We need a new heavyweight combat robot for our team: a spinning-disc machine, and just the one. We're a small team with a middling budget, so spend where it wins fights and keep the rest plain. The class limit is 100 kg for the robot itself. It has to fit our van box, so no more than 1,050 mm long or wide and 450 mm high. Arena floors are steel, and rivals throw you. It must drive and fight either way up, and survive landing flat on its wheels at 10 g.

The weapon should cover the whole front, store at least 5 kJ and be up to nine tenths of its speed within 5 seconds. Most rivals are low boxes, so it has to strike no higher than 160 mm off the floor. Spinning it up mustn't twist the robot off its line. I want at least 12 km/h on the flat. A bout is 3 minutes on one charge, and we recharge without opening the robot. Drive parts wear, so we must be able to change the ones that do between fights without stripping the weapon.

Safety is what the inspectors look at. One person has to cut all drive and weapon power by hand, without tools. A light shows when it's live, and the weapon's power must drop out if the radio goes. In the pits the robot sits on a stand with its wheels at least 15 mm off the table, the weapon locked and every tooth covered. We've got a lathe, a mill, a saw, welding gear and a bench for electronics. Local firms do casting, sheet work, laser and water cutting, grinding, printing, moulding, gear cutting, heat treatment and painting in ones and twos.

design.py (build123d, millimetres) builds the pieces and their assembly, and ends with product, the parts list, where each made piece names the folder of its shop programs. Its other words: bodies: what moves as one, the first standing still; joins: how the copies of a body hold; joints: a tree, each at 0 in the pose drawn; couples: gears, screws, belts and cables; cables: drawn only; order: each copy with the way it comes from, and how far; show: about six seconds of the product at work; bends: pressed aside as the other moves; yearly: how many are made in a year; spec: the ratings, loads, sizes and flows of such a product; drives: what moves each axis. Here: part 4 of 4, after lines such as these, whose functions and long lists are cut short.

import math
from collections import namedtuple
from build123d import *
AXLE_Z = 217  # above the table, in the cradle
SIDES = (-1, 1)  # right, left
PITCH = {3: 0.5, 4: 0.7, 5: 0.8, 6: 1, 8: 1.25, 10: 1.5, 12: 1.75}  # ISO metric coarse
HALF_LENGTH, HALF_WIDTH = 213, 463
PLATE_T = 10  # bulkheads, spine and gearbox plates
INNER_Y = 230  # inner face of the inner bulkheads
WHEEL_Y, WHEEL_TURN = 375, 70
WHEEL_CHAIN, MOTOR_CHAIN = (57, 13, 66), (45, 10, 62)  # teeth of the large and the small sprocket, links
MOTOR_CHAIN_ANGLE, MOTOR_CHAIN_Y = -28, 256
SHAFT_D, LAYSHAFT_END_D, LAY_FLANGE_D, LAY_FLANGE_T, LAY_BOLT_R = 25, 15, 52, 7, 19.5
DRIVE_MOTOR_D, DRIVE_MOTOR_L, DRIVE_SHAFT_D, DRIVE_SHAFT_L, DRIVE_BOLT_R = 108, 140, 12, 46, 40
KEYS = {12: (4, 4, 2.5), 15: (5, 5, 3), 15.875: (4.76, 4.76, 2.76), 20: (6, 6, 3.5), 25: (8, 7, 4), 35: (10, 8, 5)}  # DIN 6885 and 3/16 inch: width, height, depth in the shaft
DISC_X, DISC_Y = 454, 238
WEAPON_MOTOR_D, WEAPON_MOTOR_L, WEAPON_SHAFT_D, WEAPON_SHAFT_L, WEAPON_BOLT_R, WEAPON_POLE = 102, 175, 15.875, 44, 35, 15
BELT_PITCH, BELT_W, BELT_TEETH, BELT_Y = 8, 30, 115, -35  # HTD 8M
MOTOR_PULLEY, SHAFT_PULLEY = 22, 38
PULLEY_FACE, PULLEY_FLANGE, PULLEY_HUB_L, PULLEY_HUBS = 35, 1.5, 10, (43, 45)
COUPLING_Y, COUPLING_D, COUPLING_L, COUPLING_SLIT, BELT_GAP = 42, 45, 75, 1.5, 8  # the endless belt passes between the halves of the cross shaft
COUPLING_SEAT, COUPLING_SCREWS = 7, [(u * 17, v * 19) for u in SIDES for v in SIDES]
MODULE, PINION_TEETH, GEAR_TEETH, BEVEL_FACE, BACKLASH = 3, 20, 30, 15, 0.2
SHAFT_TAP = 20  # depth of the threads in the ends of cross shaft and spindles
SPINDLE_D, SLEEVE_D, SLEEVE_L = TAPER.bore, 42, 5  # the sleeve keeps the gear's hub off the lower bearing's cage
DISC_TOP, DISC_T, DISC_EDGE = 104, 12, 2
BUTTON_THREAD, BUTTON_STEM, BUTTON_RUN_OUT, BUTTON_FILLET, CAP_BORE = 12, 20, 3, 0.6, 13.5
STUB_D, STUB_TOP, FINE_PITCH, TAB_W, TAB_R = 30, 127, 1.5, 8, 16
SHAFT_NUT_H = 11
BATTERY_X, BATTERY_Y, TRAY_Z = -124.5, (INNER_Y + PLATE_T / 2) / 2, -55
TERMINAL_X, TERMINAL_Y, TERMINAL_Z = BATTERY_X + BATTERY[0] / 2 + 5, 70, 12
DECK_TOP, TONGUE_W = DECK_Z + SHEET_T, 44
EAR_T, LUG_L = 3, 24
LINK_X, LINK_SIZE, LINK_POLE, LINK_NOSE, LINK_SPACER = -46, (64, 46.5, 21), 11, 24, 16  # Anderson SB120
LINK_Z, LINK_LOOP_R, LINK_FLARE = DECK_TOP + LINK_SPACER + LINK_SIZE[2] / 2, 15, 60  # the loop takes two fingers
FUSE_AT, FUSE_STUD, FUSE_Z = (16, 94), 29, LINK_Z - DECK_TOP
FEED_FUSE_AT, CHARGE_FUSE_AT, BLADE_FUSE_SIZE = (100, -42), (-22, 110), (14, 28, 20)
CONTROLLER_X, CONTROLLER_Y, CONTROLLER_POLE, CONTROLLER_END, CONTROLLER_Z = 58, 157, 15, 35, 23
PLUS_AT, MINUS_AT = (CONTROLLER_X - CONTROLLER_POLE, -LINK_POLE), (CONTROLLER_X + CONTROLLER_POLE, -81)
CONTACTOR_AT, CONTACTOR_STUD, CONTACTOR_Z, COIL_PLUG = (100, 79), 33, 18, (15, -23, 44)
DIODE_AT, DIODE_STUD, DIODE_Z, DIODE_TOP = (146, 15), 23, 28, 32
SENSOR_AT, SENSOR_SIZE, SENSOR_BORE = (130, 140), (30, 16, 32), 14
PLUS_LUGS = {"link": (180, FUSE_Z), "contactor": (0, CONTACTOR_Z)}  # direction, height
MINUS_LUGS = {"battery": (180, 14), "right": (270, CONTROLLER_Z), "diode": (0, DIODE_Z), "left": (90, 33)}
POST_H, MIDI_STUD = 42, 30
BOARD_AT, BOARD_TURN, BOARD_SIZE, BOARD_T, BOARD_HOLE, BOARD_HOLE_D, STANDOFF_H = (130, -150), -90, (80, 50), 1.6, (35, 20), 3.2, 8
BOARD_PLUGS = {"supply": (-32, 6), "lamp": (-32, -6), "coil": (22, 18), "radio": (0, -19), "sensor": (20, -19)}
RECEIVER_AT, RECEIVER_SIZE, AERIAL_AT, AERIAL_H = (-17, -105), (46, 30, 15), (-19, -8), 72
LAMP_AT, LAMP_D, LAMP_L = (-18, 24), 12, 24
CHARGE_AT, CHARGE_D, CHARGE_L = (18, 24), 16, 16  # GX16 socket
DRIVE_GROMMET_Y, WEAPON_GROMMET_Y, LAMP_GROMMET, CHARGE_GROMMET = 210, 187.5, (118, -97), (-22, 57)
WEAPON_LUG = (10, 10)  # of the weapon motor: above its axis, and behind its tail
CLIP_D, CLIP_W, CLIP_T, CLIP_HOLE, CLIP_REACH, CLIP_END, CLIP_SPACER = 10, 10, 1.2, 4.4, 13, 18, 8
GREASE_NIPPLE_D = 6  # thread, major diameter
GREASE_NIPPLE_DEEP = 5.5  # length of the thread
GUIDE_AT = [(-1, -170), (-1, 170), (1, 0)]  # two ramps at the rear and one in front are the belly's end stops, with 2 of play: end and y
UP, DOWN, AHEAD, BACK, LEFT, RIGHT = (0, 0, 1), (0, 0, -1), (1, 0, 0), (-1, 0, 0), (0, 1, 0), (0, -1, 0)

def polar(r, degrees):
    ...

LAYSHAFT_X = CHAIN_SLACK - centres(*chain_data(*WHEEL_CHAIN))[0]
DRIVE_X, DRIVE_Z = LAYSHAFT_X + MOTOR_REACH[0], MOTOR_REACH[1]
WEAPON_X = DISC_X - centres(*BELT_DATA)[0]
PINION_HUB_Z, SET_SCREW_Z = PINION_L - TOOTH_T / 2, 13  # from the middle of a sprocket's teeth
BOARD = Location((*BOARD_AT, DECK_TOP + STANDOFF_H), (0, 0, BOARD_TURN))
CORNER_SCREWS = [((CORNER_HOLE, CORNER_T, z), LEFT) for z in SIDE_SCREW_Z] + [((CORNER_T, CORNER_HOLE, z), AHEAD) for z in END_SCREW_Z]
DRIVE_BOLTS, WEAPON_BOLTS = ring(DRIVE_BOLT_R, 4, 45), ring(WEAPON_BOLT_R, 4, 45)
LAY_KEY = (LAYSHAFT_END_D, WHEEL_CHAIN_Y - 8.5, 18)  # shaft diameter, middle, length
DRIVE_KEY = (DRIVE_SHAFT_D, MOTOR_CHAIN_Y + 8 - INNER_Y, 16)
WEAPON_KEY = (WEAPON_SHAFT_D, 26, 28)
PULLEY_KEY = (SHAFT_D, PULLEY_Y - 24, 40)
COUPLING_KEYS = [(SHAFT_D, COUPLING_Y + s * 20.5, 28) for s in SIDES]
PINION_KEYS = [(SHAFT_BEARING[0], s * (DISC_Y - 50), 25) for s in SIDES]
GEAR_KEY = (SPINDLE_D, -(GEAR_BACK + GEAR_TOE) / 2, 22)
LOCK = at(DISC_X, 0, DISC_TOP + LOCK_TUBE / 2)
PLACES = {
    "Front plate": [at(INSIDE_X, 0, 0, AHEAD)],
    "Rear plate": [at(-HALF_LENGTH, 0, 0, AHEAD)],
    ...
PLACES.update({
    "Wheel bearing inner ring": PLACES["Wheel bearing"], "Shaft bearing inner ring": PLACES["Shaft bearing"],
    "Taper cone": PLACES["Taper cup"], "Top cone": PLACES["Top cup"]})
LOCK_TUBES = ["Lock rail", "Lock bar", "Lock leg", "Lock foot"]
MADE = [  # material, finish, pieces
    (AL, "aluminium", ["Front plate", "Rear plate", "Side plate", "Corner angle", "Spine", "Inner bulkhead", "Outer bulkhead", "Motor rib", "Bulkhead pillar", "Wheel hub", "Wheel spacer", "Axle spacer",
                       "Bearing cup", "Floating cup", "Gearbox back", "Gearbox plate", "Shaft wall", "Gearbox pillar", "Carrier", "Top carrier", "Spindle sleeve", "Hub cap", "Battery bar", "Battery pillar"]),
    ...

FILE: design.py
STANDARD = {
    "BEARING 6204": ["Shaft bearing", "Shaft bearing inner ring"],
    "CLINCH M4": ["Unit nut"],
    "CLINCH M5": ["Ledge nut"],
    "CLINCH M6": ["Corner nut"],
    "ISO10511 M4": ["Well nut"],
    "ISO7040 M5": ["Tray nut"],
    "ISO7040 M6": ["Rim nut", "Gearbox nut"],
    "ISO7040 M8": ["Slipper nut"],
    "ISO10642 M5x16": ["Back screw"],
    "ISO10642 M5x25": ["Skid screw"],
    "ISO10642 M6x16": ["Carrier screw"],
    "ISO2338 5x16": ["Wall dowel"],
    "ISO4017 M6x20": ["Drive motor screw"],  # with the robot on its back and the belly off, a spanner reaches the motors' screws, to tension chains and belt
    "ISO4017 M6x60": ["Jack screw"],
    "ISO4017 M8x20": ["Weapon motor screw"],
    "ISO4026 M4x4": ["Drive set screw"],
    "ISO4026 M5x10": ["Pulley set screw"],
    "ISO4026 M5x6": ["Layshaft set screw"],
    "ISO4032 M6": ["Jack nut"],
    "ISO4762 M10x25": ["Inner axle screw"],
    "ISO4762 M12x25": ["Outer axle screw"],
    "ISO4762 M5x50": ["Chain cover screw"],
    "ISO4762 M6x16": ["Web screw"],
    "ISO4762 M6x20": ["Gearbox bolt", "Wall screw", "Coupling screw"],
    "ISO4762 M6x25": ["Arm screw"],
    "ISO4762 M6x60": ["Bulkhead bolt"],
    "ISO4762 M8x25": ["Pillar screw"],
    "ISO4762 M8x40": ["Slipper screw"],
    "ISO7089 M5": ["Chain cover washer"],
    "ISO7089 M6": ["Drive motor washer"],
    "ISO7089 M8": ["Slipper washer", "Weapon motor washer"],
    "ISO7380 M3x5": ["Standoff screw", "Board screw"],
    "ISO7380 M4x12": ["Well screw"],
    "ISO7380 M4x16": ["Clip screw"],
    "ISO7380 M4x8": ["Unit screw"],
    "ISO7380 M5x10": ["Ledge screw"],
    "ISO7380 M5x12": ["Top cover screw", "Bottom cover screw", "Wrap screw", "Tray screw", "Deck screw"],
    "ISO7380 M5x16": ["Panel screw", "Cup screw", "Neck screw"],
    "ISO7380 M5x20": ["Floating cup screw", "Nose screw"],
    "ISO7380 M5x25": ["Tray bolt"],
    "ISO7380 M5x50": ["Link screw"],
    "ISO7380 M5x8": ["Cover edge screw"],
    "ISO7380 M6x10": ["Drain plug"],
    "ISO7380 M6x12": ["Side plate screw", "Corner screw", "Layshaft screw", "Battery foot screw"],
    "ISO7380 M6x16": ["Spine screw", "Rear plate screw", "Outer bulkhead screw", "Sprocket screw"],
    "ISO7380 M6x20": ["Rim bolt", "Battery bar screw"],
    "ISO7380 M8x20": ["Pinion screw"],
    "TAPPING 3.5x19": ["Case screw"],
}  # A screw through polycarbonate or ABS (top panel, link socket, controllers) has a nylon patch, as compound cracks these plastics.
# Every other screw without a lock nut goes in with thread-locking compound, which is not listed as a join


def bought(name, material, finish, grams, *threads):
    return {"bought": name, "material": material, "finish": finish, "grams": grams, **({"threads": list(threads)} if threads else {})}


def thread(d, start, end, male=False, pitch=None):
    return {"male": male, "d": d, "pitch": pitch or PITCH[d], "from": list(start), "to": list(end)}

def hub_thread(d, bore, hub, z):
    return thread(d, (0, bore / 2, z), (0, hub / 2, z))


def bought_key(d, _, length):
    width, height, _ = KEYS[d]
    return bought(f"parallel key DIN6885 A {width} x {height} x {length}, steel C45", "steel C45", "bright steel", round(width * height * length * 0.0073, 1))


DRIVE_MOTOR = "brushed permanent-magnet DC motor 24 V 750 W, 4000 rpm"
WEAPON_MOTOR_NAME = "brushed permanent-magnet DC motor C40-300, 24 V 2800 W peak, 4000 rpm"
WHEEL_BEARING_NAME = "deep groove ball bearing 6006-2RS, 30 x 55 x 13"
TAPER_NAME, TOP_TAPER_NAME = "taper roller bearing 30207, 35 x 72 x 18.25", "taper roller bearing 33009, 45 x 75 x 24"
BATTERY_NAME = "sealed pure-lead battery 12 V 13 Ah, 545 A for 5 s, 176 x 83 x 130"
COUPLING_NAME = "two-piece clamp shaft coupling, rigid, bore 25, keyway 8, 45 x 75, aluminium"
LINK_NAME = "power connector SB120, 2 poles, 240 A, 600 A for 10 s"
LAMP_NAME = "red LED power lamp 24 V 0.4 W, M12 x 1 barrel with its nut"
CHARGE_NAME = "panel socket GX16, 2 shrouded poles, 10 A, M16 x 1 barrel with its nut"

pieces = {name: {"folder": name.lower().replace(" ", "_"), "material": material, "finish": finish} for material, finish, names in MADE for name in names}
pieces["Disc"]["inside"] = pieces["Left disc"]["inside"] = "#f04a1e paint"
pieces["Spindle"]["threads"] = [thread(BUTTON_THREAD, (0, 0, STUB_TOP), (0, 0, STUB_TOP - SHAFT_TAP))]
pieces["Wear button"]["threads"] = [thread(BUTTON_THREAD, (0, 0, -BUTTON_RUN_OUT), (0, 0, -BUTTON_STEM), True)]
pieces["Tooth cover"]["flexible"] = True  # each lip opens by 1 at the mouth, which strains the closed end by 0.4%
pieces.update({name: {"bought": size, "finish": "steel" if size.startswith(("BEARING", "ISO2338")) else "zinc steel"} for size, names in STANDARD.items() for name in names})
pieces.update({
    "Tyre": bought("block-tread tyre 392 x 106 on a 13 inch bead, foam filled", "rubber", "#4a4a48 rubber", 2000),
    "Drive motor": bought(DRIVE_MOTOR, "steel", "black paint", 2400, *[thread(6, (x, y, 0), (x, y, -14)) for x, y in DRIVE_BOLTS]),
    "Drive rotor": bought(DRIVE_MOTOR, "steel", "steel", 1400),
    "Weapon motor": bought(WEAPON_MOTOR_NAME, "steel", "black paint", 3400, *[thread(8, (x, y, 0), (x, y, -14)) for x, y in WEAPON_BOLTS]),
    "Weapon rotor": bought(WEAPON_MOTOR_NAME, "steel", "steel", 2000),
    "Wheel chain": bought("roller chain 06B-1, simplex, 66 pitches, with connecting link", "steel", "grey steel", 257),
    "Motor chain": bought("roller chain 06B-1, simplex, 62 pitches, with connecting link", "steel", "grey steel", 242),
    "Belt": {**bought("timing belt round-tooth 8 mm, high-power grade for 2.4 kN, 30 wide, endless, 920 long, 115 teeth", "rubber", "black rubber", 132), "flexible": True},
    "Coupling": bought(COUPLING_NAME, "aluminium 7075", "aluminium", 95),
    "Coupling back": bought(COUPLING_NAME, "aluminium 7075", "aluminium", 105, *[thread(6, (-COUPLING_SLIT / 2, y, z), (-14, y, z)) for y, z in COUPLING_SCREWS]),
    # The next six are stock wheels, which their supplier bores, keys and faces to order; they are listed as bought
    "Layshaft pinion": bought("sprocket 06B-1, 13 teeth, bore 15, keyway 5, faced to 22 long", "steel C45", "steel", 95, hub_thread(5, LAYSHAFT_END_D, 28, SET_SCREW_Z)),
    "Motor sprocket": bought("sprocket 06B-1, 10 teeth, bore 12, keyway 4", "steel C45", "steel", 48, hub_thread(4, DRIVE_SHAFT_D, 20, SET_SCREW_Z)),
    "Motor pulley": bought("timing pulley HTD 8M, 22 teeth, 30 mm belt, bore 15.875, keyway", "aluminium 6061", "aluminium", 235, hub_thread(5, WEAPON_SHAFT_D, PULLEY_HUBS[0], PULLEY_HUB_L / 2)),
    "Shaft pulley": bought("timing pulley HTD 8M, 38 teeth, 30 mm belt, webbed, without flanges, bore 25, keyway", "aluminium 6061", "aluminium", 365, hub_thread(5, SHAFT_D, PULLEY_HUBS[1], PULLEY_HUB_L / 2)),
    "Bevel pinion": bought("bevel gear module 3, 20 teeth, hardened, bore 20, keyway 6", "case-hardening steel 16MnCr5", "steel", 270),
    "Bevel gear": bought("bevel gear module 3, 30 teeth, hardened, bore 35, keyway 10", "case-hardening steel 16MnCr5", "steel", 497),
    "Pinion shim": bought("shim ring DIN 988, 20 x 28 x 0.5", "spring steel", "steel", 1.2),
    "Gear shim": bought("shim ring DIN 988, 35 x 45 x 0.5", "spring steel", "steel", 2.5),
    "Wheel bearing": bought(WHEEL_BEARING_NAME, "bearing steel 100Cr6", "steel", 81),
    "Wheel bearing inner ring": bought(WHEEL_BEARING_NAME, "bearing steel 100Cr6", "steel", 35),
    "Wave washer": bought("wave spring washer for bearing 6204, 46.6 x 39.2 x 0.6, pressed from 3.9 to 2.2 high: 90 N", "spring steel", "blackened steel", 2.4),
    "Taper cup": bought(TAPER_NAME, "bearing steel 100Cr6", "ground steel", 106),
    "Taper cone": bought(TAPER_NAME, "bearing steel 100Cr6", "ground steel", 214),
    "Top cup": bought(TOP_TAPER_NAME, "bearing steel 100Cr6", "ground steel", 135),
    "Top cone": bought(TOP_TAPER_NAME, "bearing steel 100Cr6", "ground steel", 285),
    "Seal": bought("rotary shaft seal 55 x 75 x 8, type A, nbr", "rubber", "black rubber", 37),
    "Grease nipple": bought("grease nipple M6, DIN 71412 A, straight", "zinc steel", "zinc steel", 3.1, thread(GREASE_NIPPLE_D, (0, 0, -GREASE_NIPPLE_DEEP), (0, 0, 0), True)),
    "Disc bush": bought("wrapped plain bush 40 x 44 x 10, steel-backed bronze and PTFE", "steel", "grey steel", 19),
    "Disc spring": bought("Belleville washer 63 x 31 x 2.5 to DIN 2093 B, pressed from 4.25 to 2.9 high: 7300 N", "spring steel 51CrV4", "phosphated, dark grey", 46),
    "Bearing nut": bought("self-locking shaft nut GUK M35x1.5, nylon insert, 50 x 11", "steel", "steel", 70, thread(SPINDLE_D, (0, 0, 0), (0, 0, SHAFT_NUT_H), pitch=FINE_PITCH)),
    "Clutch nut": bought("self-locking shaft nut GUK M30x1.5, nylon insert, 44 x 11", "steel", "steel", 55, thread(STUB_D, (0, 0, 0), (0, 0, SHAFT_NUT_H), pitch=FINE_PITCH)),
    "Neck nut": bought("blind rivet nut M5, flat head, sheet 0.5-3, steel", "zinc steel", "zinc steel", 1.96, thread(5, (0, 0, -6.5), (0, 0, -12))),
    "Inner axle washer": bought("large or penny washer ISO7093 M10, 30 x 2.5, zinc steel", "mild steel", "zinc steel", 12),
    "Outer axle washer": bought("large or penny washer ISO7093 M12, 37 x 3, zinc steel", "mild steel", "zinc steel", 22),
    "Pinion washer": bought("large or penny washer ISO7093 M8, 24 x 2, zinc steel", "mild steel", "zinc steel", 6),
    "Layshaft key": bought_key(*LAY_KEY), "Coupling key": bought_key(*COUPLING_KEYS[0]), "Drive key": bought_key(*DRIVE_KEY), "Weapon key": bought_key(*WEAPON_KEY),
    "Pulley key": bought_key(*PULLEY_KEY), "Pinion key": bought_key(*PINION_KEYS[0]), "Gear key": bought_key(*GEAR_KEY),
    "Right battery": bought(BATTERY_NAME, "ABS", "dark grey plastic", 4900),
    "Left battery": bought(BATTERY_NAME, "ABS", "dark grey plastic", 4900),
    "Link socket": bought(LINK_NAME, "PC", "red plastic", 90),
    "Link": bought("removable link, SB120 plug with a loop of 25 mm2 cable", "PC", "red plastic", 130),
    "Fuse": bought("ANL fuse 200 A 32 V in its holder", "PBT-GF30", "black plastic", 130),
    "Feed fuse": bought("blade fuse 2 A 32 V in its holder", "PA6", "black plastic", 12),
    "Charge fuse": bought("blade fuse 10 A 32 V in its holder", "PA6", "black plastic", 12),
    "Grommet": {**bought("rubber grommet for a 20 mm hole, 20 x 15, 2 mm panel", "rubber", "black rubber", 1.99), "flexible": True},
    "Cable clip": {**bought("nylon P-clip 10 mm, 10 wide, M4, black", "pa6", "black plastic", 0.85), "flexible": True},
    "Clip spacer": bought("aluminium round spacer M4 x 8, plain, outside 8", "aluminium", "aluminium", 0.8),
    "Link spacer": bought("aluminium round spacer M5 x 16, plain, outside 10", "aluminium", "aluminium", 2.4),
    "Plus post": bought("power post M10, 300 A, red, with two MIDI fuses 80 A 32 V and its ring terminals", "PA6-GF30", "red plastic", 130),
    "Minus post": bought("power post M10, 300 A, black, with its ring terminals", "PA6-GF30", "black plastic", 90),
    "Contactor": bought("continuous-duty contactor 200 A, 600 A surge, coil 24 V 10 W", "steel", "zinc steel", 450),
    "Weapon diode": bought("dual Schottky diode module 2 x 400 A 100 V, common anode, insulated base", "PBT-GF30", "black plastic", 165),
    "Current sensor": bought("Hall current sensor 400 A, 5 V, for a lead of 14 mm", "PBT-GF30", "blue plastic", 40),
    "Speed controller": bought("reversing speed controller 24 V 160 A, limiting at 160 A in drive and braking, with fan, radio input and failsafe", "ABS", "black plastic", 160),
    "Receiver": bought("radio control receiver 2.4 GHz, 6 channels, 5 V, with failsafe", "ABS", "blue plastic", 15),
    "Lamp": bought(LAMP_NAME, "brass, nickel-plated", "red plastic", 12, thread(LAMP_D, (0, 0, 0), (0, 0, 2 - LAMP_L), True, 1)),
    "Lamp nut": bought(LAMP_NAME, "brass, nickel-plated", "nickel", 2, thread(LAMP_D, (0, 0, 0), (0, 0, 2.5), pitch=1)),
    "Charge socket": bought(CHARGE_NAME, "zinc", "nickel", 14, thread(CHARGE_D, (0, 0, 0), (0, 0, 2 - CHARGE_L), True, 1)),
    "Charge socket nut": bought(CHARGE_NAME, "zinc", "nickel", 2, thread(CHARGE_D, (0, 0, 0), (0, 0, 3), pitch=1)),
    "Standoff": bought("brass hexagon pillar 8 long, 5.5 across flats, tapped M3 right through", "brass", "brass", 1.4, thread(3, (0, 0, 0), (0, 0, 4)), thread(3, (0, 0, STANDOFF_H), (0, 0, 4))),
})


def each(*names, part=0, of=1):
    """The names of all copies, or of one of several equal shares of them."""
    return [f"{name}-{k + 1}" for name in names for n in [len(PLACES[name]) // of] for k in range(part * n, (part + 1) * n)]


def place_of(copy):
    name, _, number = copy.rpartition("-")
    return PLACES[name][int(number) - 1]


def way_of(copy, way=UP):
    place = place_of(copy)
    return [round(v, 5) + 0 for v in (place * Pos(way)).position - place.position]


def put(names, way, travel):
    return [{"put": names, "from": list(way), "travel": travel}]


def drive_in(names, travel=40):
    """Each copy goes in along its own axis: one step for each direction."""
    ways = [way_of(name) for name in names]
    return [{"put": [n for n, w in zip(names, ways) if w == way], "from": way, "travel": travel} for k, way in enumerate(ways) if way not in ways[:k]]


def in_turn(copies_of, names, travel):
    return [s for name in names for s in drive_in(copies_of(name), travel)]


def first(*names):
    return [{"put": list(names)}]


def group(name, steps, way, travel):
    return [{"group": name, "steps": steps}, *put(["@" + name], way, travel)]


def wound(name):
    return [{"put": [name], "in_place": "wound"}]


def arm_nuts(k):
    return [nut for nut in each("Neck nut") if place_of(nut).position.Y * SIDES[k] > 0]


def wall_dowels(k):
    return [pin for pin in each("Wall dowel") if place_of(pin).position.Y * SIDES[k] > 0]


def shaft_bearing(j):
    return [f"Shaft bearing-{j}", f"Shaft bearing inner ring-{j}"]


def cup_steps(j):
    cup = f"Bearing cup-{j}"
    return group(f"cup {j}", first(cup) + put(shaft_bearing(j), way_of(cup, DOWN), 30), way_of(cup), 70) + drive_in(each("Cup screw", part=j - 1, of=4))


def side_steps(k):
    """Right (0) or left (1): what goes on before the rear plate, and what after it."""
    out, inward, n = (0, SIDES[k], 0), (0, -SIDES[k], 0), k + 1

    def mine(*names):
        return each(*names, part=k, of=2)

    def bearing(j):
        return [f"Wheel bearing-{j}", f"Wheel bearing inner ring-{j}"]

    bulkhead = first(*mine("Inner bulkhead")) + put(mine("Drive motor", "Drive rotor"), inward, 60) + drive_in(mine("Drive motor washer"), 20) + drive_in(mine("Drive motor screw"))
    bulkhead += in_turn(mine, ("Floating cup", "Floating cup screw"), 40) + put(mine("Wave washer"), out, 30)
    arm = first(*mine("Arm")) + drive_in(mine("Arm flange"), 20) + [{"put": [nut], "from": way_of(nut), "travel": 20} for nut in arm_nuts(k)]
    layshaft = first(*mine("Layshaft")) + put(mine("Layshaft sprocket"), inward, 45) + drive_in(mine("Layshaft screw")) + put(shaft_bearing(n + 4), inward, 30)
    outer = first(*mine("Outer bulkhead")) + in_turn(mine, ("Chain slipper", "Slipper washer", "Slipper screw", "Slipper nut"), 50)
    hub = (first(*mine("Wheel hub")) + put(bearing(2 * n), inward, 30) + put(mine("Wheel spacer"), out, 90) + put(bearing(2 * n - 1), out, 30)
           + put(mine("Wheel sprocket"), inward, 30) + drive_in(mine("Sprocket screw")))
    wheel = (first(*mine("Wheel web")) + put([f"Rim half-{2 * n}"], inward, 60) + put(mine("Tyre"), out, 130) + put([f"Rim half-{2 * n - 1}"], out, 70)
             + drive_in(mine("Rim bolt"), 80) + drive_in(mine("Rim nut"), 80))
    guard = first(*mine("Side plate"))
    for j in (2 * k, 2 * k + 1):
        guard += group(f"corner {j + 1}", first(f"Corner angle-{j + 1}") + drive_in(each("Corner nut", part=j, of=4), 8), inward, 20)
    before = put(mine("Motor rib"), out, 60) + group(f"bulkhead {n}", bulkhead, out, 200) + group(f"arm {n}", arm, AHEAD, 40) + drive_in(mine("Arm screw"))
    after = (group(f"layshaft {n}", layshaft, out, 260) + drive_in(mine("Drive key"), 15) + put(mine("Motor sprocket"), out, 40) + drive_in(mine("Drive set screw"), 12) + wound(f"Motor chain-{n}")
             + put(mine("Bulkhead pillar", "Axle spacer"), out, 240) + group(f"outer bulkhead {n}", outer, out, 200) + drive_in(mine("Bulkhead bolt"), 80) + drive_in(mine("Outer bulkhead screw")) + cup_steps(n)
             + put(mine("Axle"), out, 250) + drive_in(mine("Inner axle washer"), 20) + drive_in(mine("Inner axle screw"))
             + drive_in(mine("Layshaft key"), 15) + put(mine("Layshaft pinion"), out, 40) + drive_in(mine("Layshaft set screw"), 45)
             + group(f"hub {n}", hub, out, 200) + drive_in(mine("Outer axle washer"), 60) + drive_in(mine("Outer axle screw"), 80) + wound(f"Wheel chain-{n}")
             + in_turn(mine, ("Chain cover", "Chain cover washer", "Chain cover screw"), 180) + group(f"wheel {n}", wheel, out, 200) + drive_in(mine("Web screw"), 100)
             + group(f"guard {n}", guard + drive_in(mine("Side plate screw")), out, 60) + drive_in(mine("Corner screw")))
    return before, after


def cross_shaft_steps(k):
    """The right (0) or left (1) half, with its wall and pinion."""
    out, n = (0, SIDES[k], 0), k + 1

    def mine(*names):
        return each(*names, part=k, of=2)

    pulley_steps = drive_in(each("Pulley key"), 15) + put(each("Shaft pulley"), RIGHT, 220) + drive_in(["Pulley set screw-2"], 45)
    steps = (first(CROSS_SHAFTS[k]) + (pulley_steps if k == 0 else []) + group(f"wall {n}", first(f"Shaft wall-{n}") + cup_steps(n + 2), out, 70) + put(mine("Pinion shim"), out, 50)
             + drive_in(mine("Pinion key"), 15) + put(mine("Bevel pinion"), out, 50) + in_turn(mine, ("Pinion washer", "Pinion screw"), 40) + drive_in(wall_dowels(k), 20))
    return group(f"cross shaft {n}", steps, DOWN, 150)


def gearbox_steps():
    def top(*names):
        return each(*names, of=2)

    def bottom(*names):
        return each(*names, part=1, of=2)

    shims = each("Gear shim")
    spindles = [s for n in (1, 2) for s in group(f"spindle {n}", first(f"Spindle-{n}") + put([f"Seal-{n}"], DOWN, 160) + put([f"Top cone-{n}"], DOWN, 150), UP, 160)]
    return (first("Gearbox plate-1") + put(each("Top carrier"), UP, 50) + drive_in(top("Carrier screw") + each("Grease nipple")) + put(each("Top cup"), UP, 40) + spindles
            + put(shims[::2], DOWN, 70) + drive_in(each("Gear key"), 10) + cross_shaft_steps(0) + cross_shaft_steps(1) + drive_in(top("Wall screw"))
            + put(each("Bevel gear"), DOWN, 70) + put(shims[1::2], DOWN, 40) + put(each("Spindle sleeve"), DOWN, 40)
            + put(each("Gear case"), DOWN, 140) + drive_in(each("Case screw"), 25) + put(each("Gearbox pillar"), DOWN, 140) + drive_in(top("Pillar screw"))
            + put(["Gearbox plate-2"], DOWN, 40) + drive_in(bottom("Wall screw", "Pillar screw") + each("Drain plug")) + put(each("Carrier"), DOWN, 50) + drive_in(bottom("Carrier screw"))
            + put(each("Taper cup"), DOWN, 40) + put(each("Taper cone"), DOWN, 40) + drive_in(each("Bearing nut"), 20) + drive_in(each("Skid"), 20) + drive_in(each("Skid screw")))


CROSS_SHAFTS, DISC_COPIES = each("Right cross shaft", "Left cross shaft"), each("Disc", "Left disc")
(right_before, right_after), (left_before, left_after) = side_steps(0), side_steps(1)
deck = (first("Deck-1") + drive_in(each("Unit nut"), 8) + put(each("Grommet"), UP, 10)
        + put(each("Fuse", "Feed fuse", "Charge fuse", "Plus post", "Minus post", "Contactor", "Weapon diode", "Current sensor", "Speed controller", "Receiver", "Standoff", "Clip spacer"), UP, 70)
        + put(each("Cable clip"), UP, 70) + drive_in(each("Unit screw", "Clip screw"), 70) + drive_in(each("Standoff screw")) + put(each("Switch board"), UP, 70) + drive_in(each("Board screw"), 70))
ledges = [s for k, way in enumerate((UP, DOWN)) for s in group(f"ledge {k + 1}", first(f"Cover ledge-{k + 1}") + drive_in(each("Ledge nut", part=k, of=2), 8), way, 60)]
jack = group("jack", first("Jack screw-1") + put(["Jack nut-1"], BACK, 60), AHEAD, 60) + put(["Jack nut-2"], BACK, 50)
discs = [s for n, disc in enumerate(DISC_COPIES, 1) for s in group(f"disc {n}", first(disc) + put([f"Disc bush-{n}"], UP, 20), UP, 50)]
trays = [s for k in range(2) for s in group(f"tray {k + 1}", first(f"Battery tray-{k + 1}") + put(each("Battery pillar", part=k, of=2), UP, 40) + drive_in(each("Battery foot screw", part=k, of=2)), DOWN, 190)]
# The belt is endless: it is slipped between the ends of the cross shaft before these are coupled, and pushed back through the neck. With the
# motor slid forward, it lifts over the small pulley's flange and slides sideways onto the large one. It is listed as wound in place
belt = (wound("Belt-1")
        + drive_in(each("Coupling key"), 100) + [{"put": each("Coupling back"), "path": [[-160, 0, 0], [0, 0, 200]]}] + put(each("Coupling"), AHEAD, 120) + drive_in(each("Coupling screw"), 120))
roof = first("Top cover-1") + put(each("Link well"), DOWN, 80) + in_turn(each, ("Well screw", "Well nut"), 20)
robot = (
    first("Front plate-1") + put(each("Spine"), BACK, 40) + drive_in(each("Spine screw")) + ledges + drive_in(each("Ledge screw")) + jack
    + put(each("Weapon motor", "Weapon rotor"), LEFT, 70) + in_turn(each, ("Weapon motor washer", "Weapon motor screw"), 40) + drive_in(each("Weapon key"), 15) + put(each("Motor pulley"), RIGHT, 60) + drive_in(["Pulley set screw-1"], 18)
    + right_before + left_before + put(each("Rear plate"), BACK, 40) + drive_in(each("Rear plate screw")) + right_after + left_after
    + trays + drive_in(each("Tray screw", "Tray bolt")) + drive_in(each("Tray nut"), 20) + drive_in(each("Lamp", "Charge socket")) + drive_in(each("Lamp nut", "Charge socket nut"), 30) + drive_in(each("Battery buffer"), 20)
    + put(each("Gearbox back"), AHEAD, 40) + drive_in(each("Gearbox bolt")) + drive_in(each("Gearbox nut"), 20) + group("gearbox", gearbox_steps(), AHEAD, 60) + drive_in(each("Back screw"))
    + put(each("Gearbox wrap"), AHEAD, 200) + drive_in(each("Wrap screw")) + belt + put(each("Nose plate"), AHEAD, 20) + drive_in(each("Nose screw")) + drive_in(each("Neck cover"), 120) + drive_in(each("Neck screw"))
    + put(["Friction washer-1", "Friction washer-3"], UP, 50) + discs + put(["Friction washer-2", "Friction washer-4"], UP, 40)
    + in_turn(each, ("Pressure plate", "Disc spring", "Clutch nut", "Hub cap", "Wear button"), 40)
    + group("deck", deck, UP, 110) + drive_in(each("Deck screw"), 20) + in_turn(each, ("Link spacer", "Link socket", "Link screw"), 80)
    + put(each("Right battery", "Left battery"), UP, 200) + in_turn(each, ("Battery pad", "Battery bar", "Battery bar screw"), 120)
    + put(each("Bottom cover"), DOWN, 150) + group("roof", roof, UP, 150) + drive_in(each("Bottom cover screw", "Top cover screw", "Cover edge screw"), 20)
    + put(each("Top panel"), UP, 70) + drive_in(each("Panel screw")))
LOW_TIES, HIGH_TIES = each("Cross tie")[:2], each("Cross tie")[2:]
cradle = (first(*each("Foot rail")) + put(LOW_TIES, UP, 30) + put(each("Short post", "Front post", "Rear post"), UP, 30) + put(each("Bearer"), UP, 30) + put(HIGH_TIES, UP, 30)
          + put(each("End rail"), UP, 30) + put(["Side rail-1"], RIGHT, 30) + put(["Side rail-2"], LEFT, 30) + put(each("Corner brace"), way_of("Arm rest-1"), 30)
          + put(each("Cradle guide"), UP, 30) + put(each("Side guide"), UP, 30) + put(each("Post gusset"), AHEAD, 20))
lock = first(*each("Lock leg", "Lock foot")) + put(each("Lock rail"), UP, 30) + put(each("Lock bar"), UP, 30)
COVER_WAYS = [way_of(f"Tooth cover-{k + 1}", LEFT if k % 2 else AHEAD) for k in range(4)]  # front covers pull straight off, rear ones slide off along the rim

bodies = {"chassis": ["Front plate-1"]}
joints, couples, joins = [], [], []
for k, side in enumerate(("right", "left")):
    s, n = SIDES[k], k + 1
    bodies[f"{side} wheel"] = each("Tyre", "Wheel web", "Rim half", "Rim bolt", "Rim nut", "Wheel hub", "Web screw", "Wheel sprocket", "Sprocket screw", "Wheel bearing", part=k, of=2)
    bodies[f"{side} layshaft"] = each("Layshaft", "Layshaft sprocket", "Layshaft screw", "Layshaft pinion", "Layshaft key", "Layshaft set screw", part=k, of=2) + [f"Shaft bearing inner ring-{j}" for j in (n, n + 4)]
    bodies[f"{side} rotor"] = each("Drive rotor", "Motor sprocket", "Drive key", "Drive set screw", part=k, of=2)
    bodies[f"{side} disc"] = [DISC_COPIES[k]] + each("Disc bush", "Spindle", "Spindle sleeve", "Gear shim", "Gear key", "Bevel gear", "Bearing nut", "Friction washer", "Pressure plate", "Disc spring",
                                                     "Clutch nut", "Hub cap", "Wear button", "Top cone", "Taper cone", part=k, of=2)
    for name, (x, y, z), axis in (("wheel", (0, WHEEL_Y, 0), LEFT), ("layshaft", (LAYSHAFT_X, MOTOR_CHAIN_Y, 0), LEFT), ("rotor", (DRIVE_X, INNER_Y, DRIVE_Z), LEFT), ("disc", (DISC_X, DISC_Y, DISC_TOP), UP)):
        joints.append({"name": f"{side} {name}", "type": "hinge", "on": "chassis", "moves": f"{side} {name}", "at": [x, s * y, AXLE_Z + z], "axis": axis})
    couples += [{"follows": f"{side} layshaft", "drive": f"{side} wheel", "between": [f"Layshaft pinion-{n}", f"Wheel sprocket-{n}"], "belt": f"Wheel chain-{n}"},
                {"follows": f"{side} rotor", "drive": f"{side} layshaft", "between": [f"Motor sprocket-{n}", f"Layshaft sprocket-{n}"], "belt": f"Motor chain-{n}"}]
    joins += [[f"Tyre-{n}", half, "press"] for half in each("Rim half", part=k, of=2)] + [[race, f"Wheel hub-{n}", "press"] for race in each("Wheel bearing", part=k, of=2)]
    joins += [[f"Shaft bearing inner ring-{j}", f"Layshaft-{n}", "press"] for j in (n, n + 4)] + [[f"Shaft bearing inner ring-{n + 2}", CROSS_SHAFTS[k], "press"]]
    joins += [[f"{part}-{n}", f"{seat}-{n}", "press"] for part, seat in (("Seal", "Top carrier"), ("Top cup", "Top carrier"), ("Top cone", "Spindle"), ("Taper cup", "Carrier"))]
    joins += [[f"Battery pad-{n}", f"Battery bar-{n}", "glue"], [f"Battery buffer-{n}", "Rear plate-1", "glue"], [f"Arm rest-{n}", "End rail-1", "glue"]]
    joins += [[nut, f"Cover ledge-{n}", "press"] for nut in each("Ledge nut", part=k, of=2)]
    joins += [[pin, f"Shaft wall-{n}", "press"] for pin in wall_dowels(k)] + [[f"Disc bush-{n}", DISC_COPIES[k], "press"], ["Coupling-1", CROSS_SHAFTS[k], "clamp"]]
    joins += [[f"Corner nut-{5 * j + i + 1}", f"Corner angle-{j + 1}", "press"] for j in (2 * k, 2 * k + 1) for i in range(len(CORNER_SCREWS))]
    joins += [["Bottom cover-1", f"Bearer-{n}", "rests"], ["Neck cover-2", f"Arm rest-{n}", "rests"]]
    joins += [[nut, f"Arm-{n}", "crimp"] for nut in arm_nuts(k)]
    # All welds are MIG fillets and butts.
    welds = [(f"Arm-{n}", flange) for flange in each("Arm flange", part=k, of=2)]
    welds += [(f"Foot rail-{n}", other) for other in each("Short post", "Front post", "Rear post", part=k, of=2) + LOW_TIES]
    welds += [(f"Bearer-{n}", other) for other in each("Short post", part=k, of=2) + HIGH_TIES]
    welds += [(f"Front post-{n}", "End rail-1"), (f"Rear post-{n}", "End rail-2"), (f"Side rail-{n}", "End rail-1"), (f"Side rail-{n}", "End rail-2")]
    welds += [(f"Corner brace-{2 * n - j}", rail) for j in (0, 1) for rail in (f"Side rail-{n}", f"End rail-{j + 1}")]
    welds += [(f"Post gusset-{n}", member) for member in (f"Front post-{n}", "End rail-1")]
    welds += [(guide, f"Side rail-{n}") for guide in each("Side guide", part=k, of=2)]
    welds += [(f"{corner}-{n}", rail) for j, corner in enumerate(("Lock foot", "Lock leg"), 1) for rail in (f"Lock rail-{j}", f"Lock bar-{n}")]
    joins += [[a, b, "weld"] for a, b in welds]
joins += [[guide, HIGH_TIES[u > 0], "weld"] for guide, (u, _) in zip(each("Cradle guide"), GUIDE_AT)]
joins += [[f"Shaft bearing-{j}", f"Bearing cup-{j}", "press"] for j in range(1, 5)]
joins += [[nut, "Deck-1", "press"] for nut in each("Unit nut")]
joins += [[grommet, "Deck-1", "snap"] for grommet in each("Grommet")]
joins += [["Receiver-1", "Deck-1", "glue"]]
joins += [["Link-1", "Link socket-1", "press"]]  # the plug is held by its sprung contacts, and pulls out by hand
bodies["cross shaft"] = (CROSS_SHAFTS + each("Coupling", "Coupling back", "Coupling screw", "Coupling key", "Shaft pulley", "Pulley key", "Pinion shim", "Pinion key", "Bevel pinion", "Pinion washer", "Pinion screw")
                         + each("Shaft bearing inner ring", part=1, of=3) + ["Pulley set screw-2"])
bodies["weapon rotor"] = each("Weapon rotor", "Weapon key", "Motor pulley") + ["Pulley set screw-1"]
bodies["lock"] = each(*LOCK_TUBES)
joints += [{"name": name, "type": "hinge", "on": "chassis", "moves": name, "at": [x, BELT_Y, AXLE_Z], "axis": LEFT} for name, x in (("cross shaft", DISC_X), ("weapon rotor", WEAPON_X))]
joints.append({"name": "lock", "type": "slide", "on": "chassis", "moves": "lock", "at": list(LOCK.position), "axis": UP, "range": [0, 300], "loose": True})
for k, way in enumerate(COVER_WAYS):
    name = f"cover {k + 1}"
    bodies[name] = [f"Tooth cover-{k + 1}"]
    joints.append({"name": name, "type": "slide", "on": "chassis", "moves": name, "at": list(PLACES["Tooth cover"][k].position), "axis": way, "range": [0, 300], "loose": True})
couples += [{"follows": "cross shaft", "drive": "right disc", "ratio": GEAR_TEETH / PINION_TEETH, "between": ["Bevel pinion-1", "Bevel gear-1"]},
            {"follows": "left disc", "drive": "cross shaft", "ratio": -PINION_TEETH / GEAR_TEETH, "between": ["Bevel gear-2", "Bevel pinion-2"]},
            {"follows": "weapon rotor", "drive": "cross shaft", "between": ["Motor pulley-1", "Shaft pulley-1"], "belt": "Belt-1"}]

EFFICIENCY = 0.9
DRIVE_RATING = (2.2, 9.5, 4000)  # N m rated and stalled, with 20 milliohm of batteries and leads in the circuit; rpm unloaded
WEAPON_RATING = (3.4, 18.6, 3920)  # likewise, less the half volt that its diode takes
WHEEL_RATIO = WHEEL_CHAIN[0] / WHEEL_CHAIN[1] * MOTOR_CHAIN[0] / MOTOR_CHAIN[1]
DISC_RATIO = SHAFT_PULLEY / MOTOR_PULLEY * GEAR_TEETH / PINION_TEETH


def drive(joint, by, ratio, rated, stall, rpm):
    return {"joint": joint, "by": by, "rated": round(rated * ratio * EFFICIENCY), "peak": round(stall * ratio * EFFICIENCY), "speed": round(6 * rpm / ratio), "brake": False}


def cable(d, colour, *corners):
    """Runs straight from corner to corner, measured from the middle of the axle, and round each in a bend of three diameters."""
    points = [Vector(x, y, AXLE_Z + z) for x, y, z in corners]
    ways = [(b - a).normalized() for a, b in zip(points, points[1:])]
    path = [(points[0], ways[0])]
    for corner, a, b in zip(points[1:], ways, ways[1:]):
        half = math.radians(a.get_angle(b)) / 2
        reach, rise = 3 * d * math.tan(half), 3 * d * (1 / math.cos(half) - 1)
        path += [(corner - a * reach, a), (corner + (b - a).normalized() * rise, (a + b).normalized()), (corner + b * reach, b)]
    path += [(points[-1], ways[-1])]
    spaced = path[:1] + [(q, way) for (p, _), (q, way) in zip(path, path[1:]) if (q - p).length > 0.1]
    return {"d": d, "finish": f"{colour} rubber", "through": [["chassis", [round(v, 2) for v in point], [round(v, 3) for v in way]] for point, way in spaced]}


def on_deck(unit, height, dx=0, dy=0):
    return unit[0] + dx, unit[1] + dy, DECK_TOP + height


def on_post(post_at, lug_at):
    """The end of a lug on a power post."""
    return on_deck(post_at, lug_at[1], *polar(LUG_L, lug_at[0]))


def plug(name, beside=0):
    return tuple((BOARD * Pos(BOARD_PLUGS[name][0], BOARD_PLUGS[name][1] + beside, BOARD_T)).position)


def arch(start, z, end, *between):
    """A light lead rises from one terminal to the height z, passes the places between, and drops to the other."""
    return [start, *[(x, y, z) for x, y, *_ in (start, *between, end)], end]


def riser(s, z):
    """From a battery's outer terminal up, and forward over the deck's edge."""
    y = s * (BATTERY_Y + TERMINAL_Y)
    return [(TERMINAL_X, y, TERMINAL_Z + LUG_L), (TERMINAL_X, y, z), (FUSE_AT[0], y, z)]


def to_weapon_motor(u):
    x, y = WEAPON_X + u * WEAPON_POLE, PLATE_T / 2 + WEAPON_MOTOR_L + WEAPON_LUG[1]
    return [(x, y, DECK_TOP + CONTACTOR_Z), (x, y, WEAPON_LUG[0] + LUG_L)]


def controller_pole(s, u, end):
    """Its supply (end -1) or motor terminals."""
    return CONTROLLER_X + u * CONTROLLER_POLE, s * (CONTROLLER_Y + end * CONTROLLER_END), DECK_TOP + CONTROLLER_Z


def to_drive_motor(s, u):
    (x0, _, z0), x1, y, z1 = controller_pole(s, u, 1), DRIVE_X + u * CONTROLLER_POLE, s * DRIVE_GROMMET_Y, DRIVE_Z + DRIVE_MOTOR_D / 2 + 8
    return [(x0, y, z0), (x0, y, z0 - 32), (x1, y, z1 + 30), (x1, y, z1), (x1, s * (INNER_Y - DRIVE_MOTOR_L + 22 + LUG_L), z1)]


def to_rear_plate(s, unit, length, rise=0):
    """Under the deck, and along the right (-1) or left face of the spine to lamp or socket."""
    z = UNDER_DECK + rise
    return [(-50, s * 10, z), (-150, s * 10, z), (-170, unit[0], unit[1] + rise), (length - HALF_LENGTH, unit[0], unit[1] + rise)]


HEAVY, MEDIUM, LIGHT = CLIP_D, 6, 2.5  # over the insulation of 25 mm2, 10 mm2, and light leads
SOCKET_X, CLIP_Z, UNDER_DECK = LINK_X + LINK_SIZE[0] / 2, DECK_TOP + CLIP_SPACER + CLIP_T + CLIP_D / 2, 44
FUSE_END, CONTACTOR_END, DIODE_END, BLADE_TOP = FUSE_STUD + LUG_L, CONTACTOR_STUD + LUG_L, DIODE_STUD + LUG_L, BLADE_FUSE_SIZE[2]
# Supply: two 12 V 13 Ah batteries in series give 24 V, and 545 A for 5 s; all three motors stalled together take 490 A. Plus runs
#   through the 200 A fuse and the removable link to the plus post; minus goes straight to the minus post.
# Weapon motor, 24 V, 335 A at start, under 180 A after 1.3 s and 35 A at speed: plus post, contactor, motor, current sensor, diode,
#   minus post, in 25 mm2. The diode keeps the spinning discs from feeding the posts, so pulling the link cuts both drives, the
#   contactor's coil and the 5 V rail at once. Its second half takes the motor's current when the contactor opens.
# Drive motors, 24 V, 50 A each when the tyres slip, 160 A stalled: a controller each, which holds a reversal to 160 A too, fed from
#   the posts through an 80 A fuse, in 10 mm2.
# Switch board, 24 V 0.5 A: from the posts, through the 2 A feed fuse, which guards its thin lead.
# Contactor coil, 24 V 0.42 A: MOSFET and flywheel diode on the switch board, which drops it when the radio signal is lost, or when
#   a jammed disc keeps the current over 180 A for 2 s.
# Lamp, 24 V 15 mA: from the switch board, on which no two plugs are alike. The controllers feed their own fans.
# 5 V rail, 80 mA: regulator on the switch board, for its microcontroller, the current sensor and the receiver. The receiver signals
#   to both controllers and to the board by servo leads. There are no brakes or encoders, and no cable crosses a joint.
# Charger, 29 V 8 A, with the link out and the covers on: socket in the rear plate, 10 A charge fuse, main fuse; minus to the post.
cables = [
    cable(HEAVY, "red", *[(TERMINAL_X, s * (BATTERY_Y - TERMINAL_Y - LUG_L), TERMINAL_Z) for s in SIDES]),
    cable(HEAVY, "red", *riser(1, LINK_Z), on_deck(FUSE_AT, FUSE_Z, dy=FUSE_END)),
    cable(HEAVY, "red", on_deck(FUSE_AT, FUSE_Z, dy=-FUSE_END), (FUSE_AT[0], LINK_POLE, LINK_Z), (SOCKET_X, LINK_POLE, LINK_Z)),
    cable(HEAVY, "red", (SOCKET_X, -LINK_POLE, LINK_Z), on_post(PLUS_AT, PLUS_LUGS["link"])),
    cable(HEAVY, "black", *riser(-1, CLIP_Z), (FUSE_AT[0], MINUS_AT[1], CLIP_Z), on_post(MINUS_AT, MINUS_LUGS["battery"])),
    cable(HEAVY, "red", on_post(PLUS_AT, PLUS_LUGS["contactor"]), (CONTACTOR_AT[0], PLUS_AT[1], DECK_TOP + CONTACTOR_Z), on_deck(CONTACTOR_AT, CONTACTOR_Z, dy=-CONTACTOR_END)),
    cable(HEAVY, "red", on_deck(CONTACTOR_AT, CONTACTOR_Z, dy=CONTACTOR_END), *to_weapon_motor(-1)),
    cable(HEAVY, "black", on_deck(DIODE_AT, DIODE_Z, dy=DIODE_END), on_deck(DIODE_AT, DIODE_Z, dy=DIODE_END + 18), on_deck(SENSOR_AT, CONTACTOR_Z, dy=-20), *to_weapon_motor(1)),
    cable(HEAVY, "black", on_deck(DIODE_AT, DIODE_Z, dy=-DIODE_END), (DIODE_AT[0], MINUS_AT[1], DECK_TOP + DIODE_Z), on_post(MINUS_AT, MINUS_LUGS["diode"])),
    *[cable(MEDIUM, "red", on_deck(PLUS_AT, CONTROLLER_Z, dy=s * (MIDI_STUD + LUG_L)), controller_pole(s, -1, -1)) for s in SIDES],
    cable(MEDIUM, "black", on_post(MINUS_AT, MINUS_LUGS["right"]), controller_pole(-1, 1, -1)),
    cable(MEDIUM, "black", on_post(MINUS_AT, MINUS_LUGS["left"]), (73, -25, 92), (66, 20, 92), (66, 88, 92), (73, 110, 82), controller_pole(1, 1, -1)),
    *[cable(MEDIUM, colour, controller_pole(s, u, 1), *to_drive_motor(s, u)) for s in SIDES for u, colour in zip(SIDES, ("yellow", "blue"))],
    cable(LIGHT, "red", *arch(on_deck(DIODE_AT, DIODE_TOP), 99, on_deck(CONTACTOR_AT, CONTACTOR_Z + 8, dy=CONTACTOR_STUD), (130, 108))),
    cable(LIGHT, "red", *arch(on_deck(PLUS_AT, POST_H), 110, on_deck(FEED_FUSE_AT, BLADE_TOP, dy=10))),
    cable(LIGHT, "red", *arch(on_deck(FEED_FUSE_AT, BLADE_TOP, dy=-10), 102, plug("supply", 1.25), (137, -90))),
    cable(LIGHT, "black", *arch(on_deck(MINUS_AT, POST_H, dy=-2), 109, plug("supply", -1.25), (105, -118))),
    cable(LIGHT, "red", *arch(on_deck(FUSE_AT, FUSE_Z + 9, dy=-FUSE_STUD), 104, on_deck(CHARGE_FUSE_AT, BLADE_TOP, dy=10))),
    cable(LIGHT, "red", *arch(on_deck(CHARGE_FUSE_AT, BLADE_TOP, dy=-10), 94, on_deck(CHARGE_GROMMET, UNDER_DECK + 2 - DECK_TOP, dx=-2, dy=2)), *to_rear_plate(1, CHARGE_AT, CHARGE_L, 2)),
    cable(LIGHT, "black", *arch(on_deck(MINUS_AT, POST_H, dy=2), 122, on_deck(CHARGE_GROMMET, UNDER_DECK - 2 - DECK_TOP, dx=2, dy=-2)), *to_rear_plate(1, CHARGE_AT, CHARGE_L, -2)),
    cable(LIGHT, "white", plug("coil"), (*plug("coil")[:2], 96), (148, -95, 96), on_deck(CONTACTOR_AT, COIL_PLUG[2], COIL_PLUG[0], -60), on_deck(CONTACTOR_AT, COIL_PLUG[2], COIL_PLUG[0], COIL_PLUG[1] - 8)),
    cable(LIGHT, "white", *arch(plug("lamp"), 88, (*LAMP_GROMMET, UNDER_DECK)), (0, LAMP_GROMMET[1], UNDER_DECK), *to_rear_plate(-1, LAMP_AT, LAMP_L)),
    cable(LIGHT, "grey", *arch(plug("sensor"), 114, on_deck(SENSOR_AT, SENSOR_SIZE[2]))),
    cable(LIGHT, "orange", *arch(plug("radio"), 109, on_deck(RECEIVER_AT, RECEIVER_SIZE[2], 12, 9))),
    *[cable(LIGHT, "orange", *arch(on_deck(RECEIVER_AT, RECEIVER_SIZE[2], dy=s * 9), z, on_deck((CONTROLLER_X, s * CONTROLLER_Y), CONTROLLER_Z - 5, -24.5, -s * 12))) for s, z in zip(SIDES, (95, 116))],
]

product = {
    "name": "Twin-disc heavyweight combat robot",
    "yearly": 1,
    "pieces": pieces,
    "bodies": bodies,
    "joins": joins,
    "joints": joints,
    "couples": couples,
    "bends": [[f"Tooth cover-{k + 1}", DISC_COPIES[k // 2]] for k in range(4)],
    "drives": [drive("right wheel", ["Drive motor-1", "Drive rotor-1"], WHEEL_RATIO, *DRIVE_RATING), drive("left wheel", ["Drive motor-2", "Drive rotor-2"], WHEEL_RATIO, *DRIVE_RATING),
               drive("right disc", ["Weapon motor-1", "Weapon rotor-1"], DISC_RATIO, *WEAPON_RATING)],  # the geared left disc shares this torque
    "cables": cables,
    "order": ([{"group": "cradle", "steps": cradle}] + first("@cradle") + put(each("Arm rest"), UP, 20) + group("robot", robot, UP, 250)
              + [s for k, way in enumerate(COVER_WAYS) for s in put([f"Tooth cover-{k + 1}"], way, 160)]
              + group("lock", lock, UP, 60) + put(each("Link"), BACK, 140)),
    "show": [{"move": {"lock": 300, **{f"cover {k + 1}": 300 for k in range(4)}}, "seconds": 1},
             {"move": {"right wheel": 360, "left wheel": 360, "right disc": 360}, "seconds": 2},
             {"move": {"right wheel": 0, "left wheel": 720, "right disc": 1800}, "seconds": 3, "steady": True}],
    "spec": {"grams": 106400,  # an estimate: just under the class limit of 100 kg, and 7.4 kg of cradle, lock and covers
             "volts": 24, "run_hours": 0.05,
             "loads": [{"joint": "right disc", "newton_metres": 150}, {"joint": "left disc", "newton_metres": 150},  # each alone, at a hit: its clutch breaks away, and its bush drags under the blow
                       {"joint": "right wheel", "newton_metres": 55}, {"joint": "left wheel", "newton_metres": 55}]},  # the tyres slip
}
